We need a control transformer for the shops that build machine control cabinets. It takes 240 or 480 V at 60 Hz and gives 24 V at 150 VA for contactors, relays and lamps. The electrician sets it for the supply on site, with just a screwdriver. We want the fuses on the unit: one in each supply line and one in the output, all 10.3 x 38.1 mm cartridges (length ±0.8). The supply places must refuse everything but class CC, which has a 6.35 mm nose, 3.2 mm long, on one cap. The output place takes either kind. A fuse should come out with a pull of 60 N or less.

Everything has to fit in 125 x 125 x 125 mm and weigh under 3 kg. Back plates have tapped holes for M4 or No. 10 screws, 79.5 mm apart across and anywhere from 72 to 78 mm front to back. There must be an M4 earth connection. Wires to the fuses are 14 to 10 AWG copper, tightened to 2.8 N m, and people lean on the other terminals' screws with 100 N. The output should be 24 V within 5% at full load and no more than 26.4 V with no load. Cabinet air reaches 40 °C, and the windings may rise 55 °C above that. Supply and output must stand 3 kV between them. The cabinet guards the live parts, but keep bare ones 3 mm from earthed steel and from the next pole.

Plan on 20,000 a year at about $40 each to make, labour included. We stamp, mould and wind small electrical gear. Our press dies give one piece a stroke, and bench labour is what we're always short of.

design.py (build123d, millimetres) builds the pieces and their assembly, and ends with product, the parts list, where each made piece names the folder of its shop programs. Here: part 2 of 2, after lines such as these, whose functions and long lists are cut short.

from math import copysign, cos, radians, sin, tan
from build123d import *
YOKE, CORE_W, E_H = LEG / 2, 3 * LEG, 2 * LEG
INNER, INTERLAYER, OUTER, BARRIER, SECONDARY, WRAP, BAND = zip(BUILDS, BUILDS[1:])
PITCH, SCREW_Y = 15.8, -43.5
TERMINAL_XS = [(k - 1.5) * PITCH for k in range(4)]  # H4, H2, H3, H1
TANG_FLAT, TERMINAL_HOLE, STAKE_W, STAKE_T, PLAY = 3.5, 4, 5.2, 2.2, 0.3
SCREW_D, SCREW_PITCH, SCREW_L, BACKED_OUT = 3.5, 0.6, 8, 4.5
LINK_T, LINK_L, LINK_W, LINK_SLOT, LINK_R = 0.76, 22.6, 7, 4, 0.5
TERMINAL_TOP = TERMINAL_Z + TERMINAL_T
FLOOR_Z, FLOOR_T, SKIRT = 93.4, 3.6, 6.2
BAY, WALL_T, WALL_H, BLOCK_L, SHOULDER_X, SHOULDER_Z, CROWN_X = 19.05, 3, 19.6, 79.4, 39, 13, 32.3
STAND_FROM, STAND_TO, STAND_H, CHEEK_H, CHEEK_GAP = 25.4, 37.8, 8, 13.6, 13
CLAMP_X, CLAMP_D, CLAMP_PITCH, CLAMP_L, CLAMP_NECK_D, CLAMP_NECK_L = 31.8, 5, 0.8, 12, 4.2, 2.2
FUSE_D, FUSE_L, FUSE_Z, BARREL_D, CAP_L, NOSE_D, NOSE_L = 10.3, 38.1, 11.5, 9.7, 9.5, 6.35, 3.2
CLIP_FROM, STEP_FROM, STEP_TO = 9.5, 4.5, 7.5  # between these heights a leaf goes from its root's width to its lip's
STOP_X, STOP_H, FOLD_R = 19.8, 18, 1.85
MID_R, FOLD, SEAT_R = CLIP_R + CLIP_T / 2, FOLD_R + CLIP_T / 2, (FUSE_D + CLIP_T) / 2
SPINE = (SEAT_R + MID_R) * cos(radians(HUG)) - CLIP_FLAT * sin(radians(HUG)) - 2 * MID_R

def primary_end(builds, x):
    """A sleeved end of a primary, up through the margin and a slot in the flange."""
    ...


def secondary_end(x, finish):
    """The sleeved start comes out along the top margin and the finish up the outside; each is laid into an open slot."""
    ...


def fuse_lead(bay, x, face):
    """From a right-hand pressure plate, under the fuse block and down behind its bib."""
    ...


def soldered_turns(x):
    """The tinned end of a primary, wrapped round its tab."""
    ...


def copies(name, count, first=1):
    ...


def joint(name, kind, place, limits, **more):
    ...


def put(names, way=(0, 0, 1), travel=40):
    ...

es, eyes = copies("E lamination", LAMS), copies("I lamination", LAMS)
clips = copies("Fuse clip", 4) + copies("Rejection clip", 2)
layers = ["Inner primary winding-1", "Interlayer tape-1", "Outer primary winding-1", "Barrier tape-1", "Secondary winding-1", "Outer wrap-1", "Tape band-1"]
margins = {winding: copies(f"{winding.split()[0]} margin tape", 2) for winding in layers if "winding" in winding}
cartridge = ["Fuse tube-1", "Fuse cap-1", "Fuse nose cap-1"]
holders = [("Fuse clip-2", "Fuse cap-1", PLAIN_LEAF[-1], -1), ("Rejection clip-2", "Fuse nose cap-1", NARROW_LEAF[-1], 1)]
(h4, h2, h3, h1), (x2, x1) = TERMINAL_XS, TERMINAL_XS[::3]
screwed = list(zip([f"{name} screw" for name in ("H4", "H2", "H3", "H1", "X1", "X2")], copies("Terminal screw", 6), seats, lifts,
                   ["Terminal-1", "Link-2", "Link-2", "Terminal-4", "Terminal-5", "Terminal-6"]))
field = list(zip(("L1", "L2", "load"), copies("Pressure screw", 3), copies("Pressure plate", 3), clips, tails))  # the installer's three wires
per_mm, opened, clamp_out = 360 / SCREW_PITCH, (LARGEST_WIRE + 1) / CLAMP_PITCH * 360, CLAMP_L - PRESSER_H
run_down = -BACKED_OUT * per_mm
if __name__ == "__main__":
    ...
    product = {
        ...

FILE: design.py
        "joints": [
            *[joint(name, "screw", seat * Pos(0, 0, TERMINAL_TOP), (run_down * (lift == BACKED_OUT), (SCREW_L - lift) * per_mm), pitch=SCREW_PITCH, comes_out=True)
              for name, _, seat, lift, _ in screwed],
            joint("links", "slide", Pos(0, SCREW_Y, TERMINAL_TOP), (0, 2 * LINK_W), axis=[0, -1, 0], comes_out=True,
                  after={"H2 screw": 360, "H3 screw": 360}, holds_by=["Terminal screw-2", "Link-2"]),
            *[joint(f"{wire} screw", "screw", place, (0, clamp_out / CLAMP_PITCH * 360), pitch=CLAMP_PITCH, comes_out=True) for wire, *_, place in field],
            *[joint(f"{wire} plate", "slide", place, (0, clamp_out), comes_out=True) for wire, *_, place in field],
            joint("fuse", "slide", Pos(0, 0, FLOOR_Z + FUSE_Z), (0, 25), comes_out=True, holds_by=["Fuse clip-2 leaf +1", "Fuse cap-1"]),
        ],
        "stops": [
            *[{"joint": name, "at": run_down * (lift == BACKED_OUT), "between": [copy, under]} for name, copy, _, lift, under in screwed],
            *[{"joint": f"{wire} {part}", "at": 0, "between": [plate, tail]} for wire, _, plate, tail, _ in field for part in ("screw", "plate")],
            {"joint": "fuse", "at": 0, "between": ["Fuse tube-1", "Fuse block-1"]},
        ],
        "limbs": [{"name": f"{name} leaf {side:+}", "of": name, "box": [[CLIP_FROM - PLAY, min(side * (SPINE + PLAY), side * 8), MID_R], [to + PLAY, max(side * (SPINE + PLAY), side * 8), STOP_H]],
                   "at": [end * (CLIP_FROM + to) / 2, end * side * (SPINE + MID_R), FLOOR_Z + MID_R], "axis": [-end * side, 0, 0], "range": [0, 2.8]}
                  for name, _, to, end in holders for side in (-1, 1)],
        "followers": [*[{"joint": f"{name} leaf {side:+}", "between": [f"{name} leaf {side:+}", cap], "toward": -1} for name, cap, *_ in holders for side in (-1, 1)],
                      *[{"joint": f"{wire} plate", "between": [plate, copy], "pushed": True} for wire, copy, plate, *_ in field]],
        "cables": [  # every end on a tab is soldered to it
            *[primary_end(builds, x) for builds, x in ((INNER, h1), (INNER, h2), (OUTER, h3), (OUTER, h4))],
            secondary_end(x1, finish=False), secondary_end(x2, finish=True),
            fuse_lead(-BAY, h1, 1), fuse_lead(0, h4, 1), fuse_lead(BAY, x1, -1),
            *[soldered_turns(x) for x in TERMINAL_XS],
        ],
        "order": [
            put(["Base-1"]), put(["Earth stud-1"], (0, 0, -1)),
            *[put([e], (0, -1, 0), 70) for e in es],  # each stack is squared up, clamped and welded as a whole, not sheet by sheet
            {"group": "coil", "steps": [
                put(["Bobbin-1"]),
                *[{"put": [name], "in_place": "wound"} for layer in layers for name in margins.get(layer, []) + [layer]],
                {"group": "front board", "steps": [put(copies("Board insert", 4)), put(["Terminal board-1"]), put(copies("Terminal", 4))]}, put(["@front board"]),
                {"group": "rear board", "steps": [put(copies("Board insert", 4, first=5)), put(["Terminal board-2"]), put(copies("Terminal", 2, first=5))]}, put(["@rear board"]),
                put(["Window shield-1"], (1, 0, 0)), put(["Window shield-2"], (-1, 0, 0))]},
            put(["@coil"], travel=60),
            {"group": "bracket", "steps": [put(["Bracket-1"]), put(["Stud-1"], (0, 0, -1))]},
            *[put([i]) for i in eyes],
            put(["@bracket"]),  # then terminals, inserts and studs are capped, and all is dipped in varnish and baked
            {"group": "block", "steps": [
                put(copies("Block insert", 6)), put(["Fuse block-1"]), put(copies("Clip spring", 4)), put(clips), put(copies("Rejection piece", 2)),
                put(copies("Clip screw", 6)), *[put(list(unit)) for unit in zip(copies("Pressure plate", 6), copies("Pressure screw", 6))]]},
            put(["Earth washer-1"]), put(["Wave washer-2"]), put(["Earth nut-1"]),
            put(["@block"]), put(["Wave washer-1"]), put(["Block nut, thread lock-1"]),
            put(["Link-1"]), put(["Link-2"]), put(copies("Terminal screw", 6)), put(cartridge),
        ],
        "show": [{"move": {"fuse": 2.8}, "seconds": 0.4}, {"move": {"fuse": 22}, "seconds": 1}, {"move": {"fuse": 2.8}, "seconds": 1}, {"move": {"fuse": 0}, "seconds": 0.4},
                 {"move": {"H4 screw": run_down, "H1 screw": run_down, "L1 screw": opened}, "seconds": 1.8}, {"move": {"H4 screw": 0, "H1 screw": 0, "L1 screw": 0}, "seconds": 1.4}],
        "stands": False, "mounted": ["Base-1"],
        "part_of": "control cabinet",
        "spec": {"volts": 480, "watts": 150, "size": [CORE_W, None, None], "grams": 2710,
                 "loads": [{"on": "Fuse block-1", "newtons": 60, "way": [0, 0, 1], "at": [0, -BAY, FLOOR_Z]},  # a fuse is pulled
                           {"on": "Block insert-1", "newtons": 80, "way": [-1, 0, 0], "at": [-CLAMP_X, -BAY, FLOOR_Z + STAND_H]},  # a 10 AWG wire is pulled
                           {"joint": "L1 screw", "newton_metres": 2.8}, {"joint": "H2 screw", "newton_metres": 0.8},  # tightened down on their seats
                           {"on": "Terminal-1", "newtons": 100, "way": [0, 0, -1], "at": [h4, SCREW_Y, TERMINAL_TOP]}]},  # a driver leans on a screw
    }
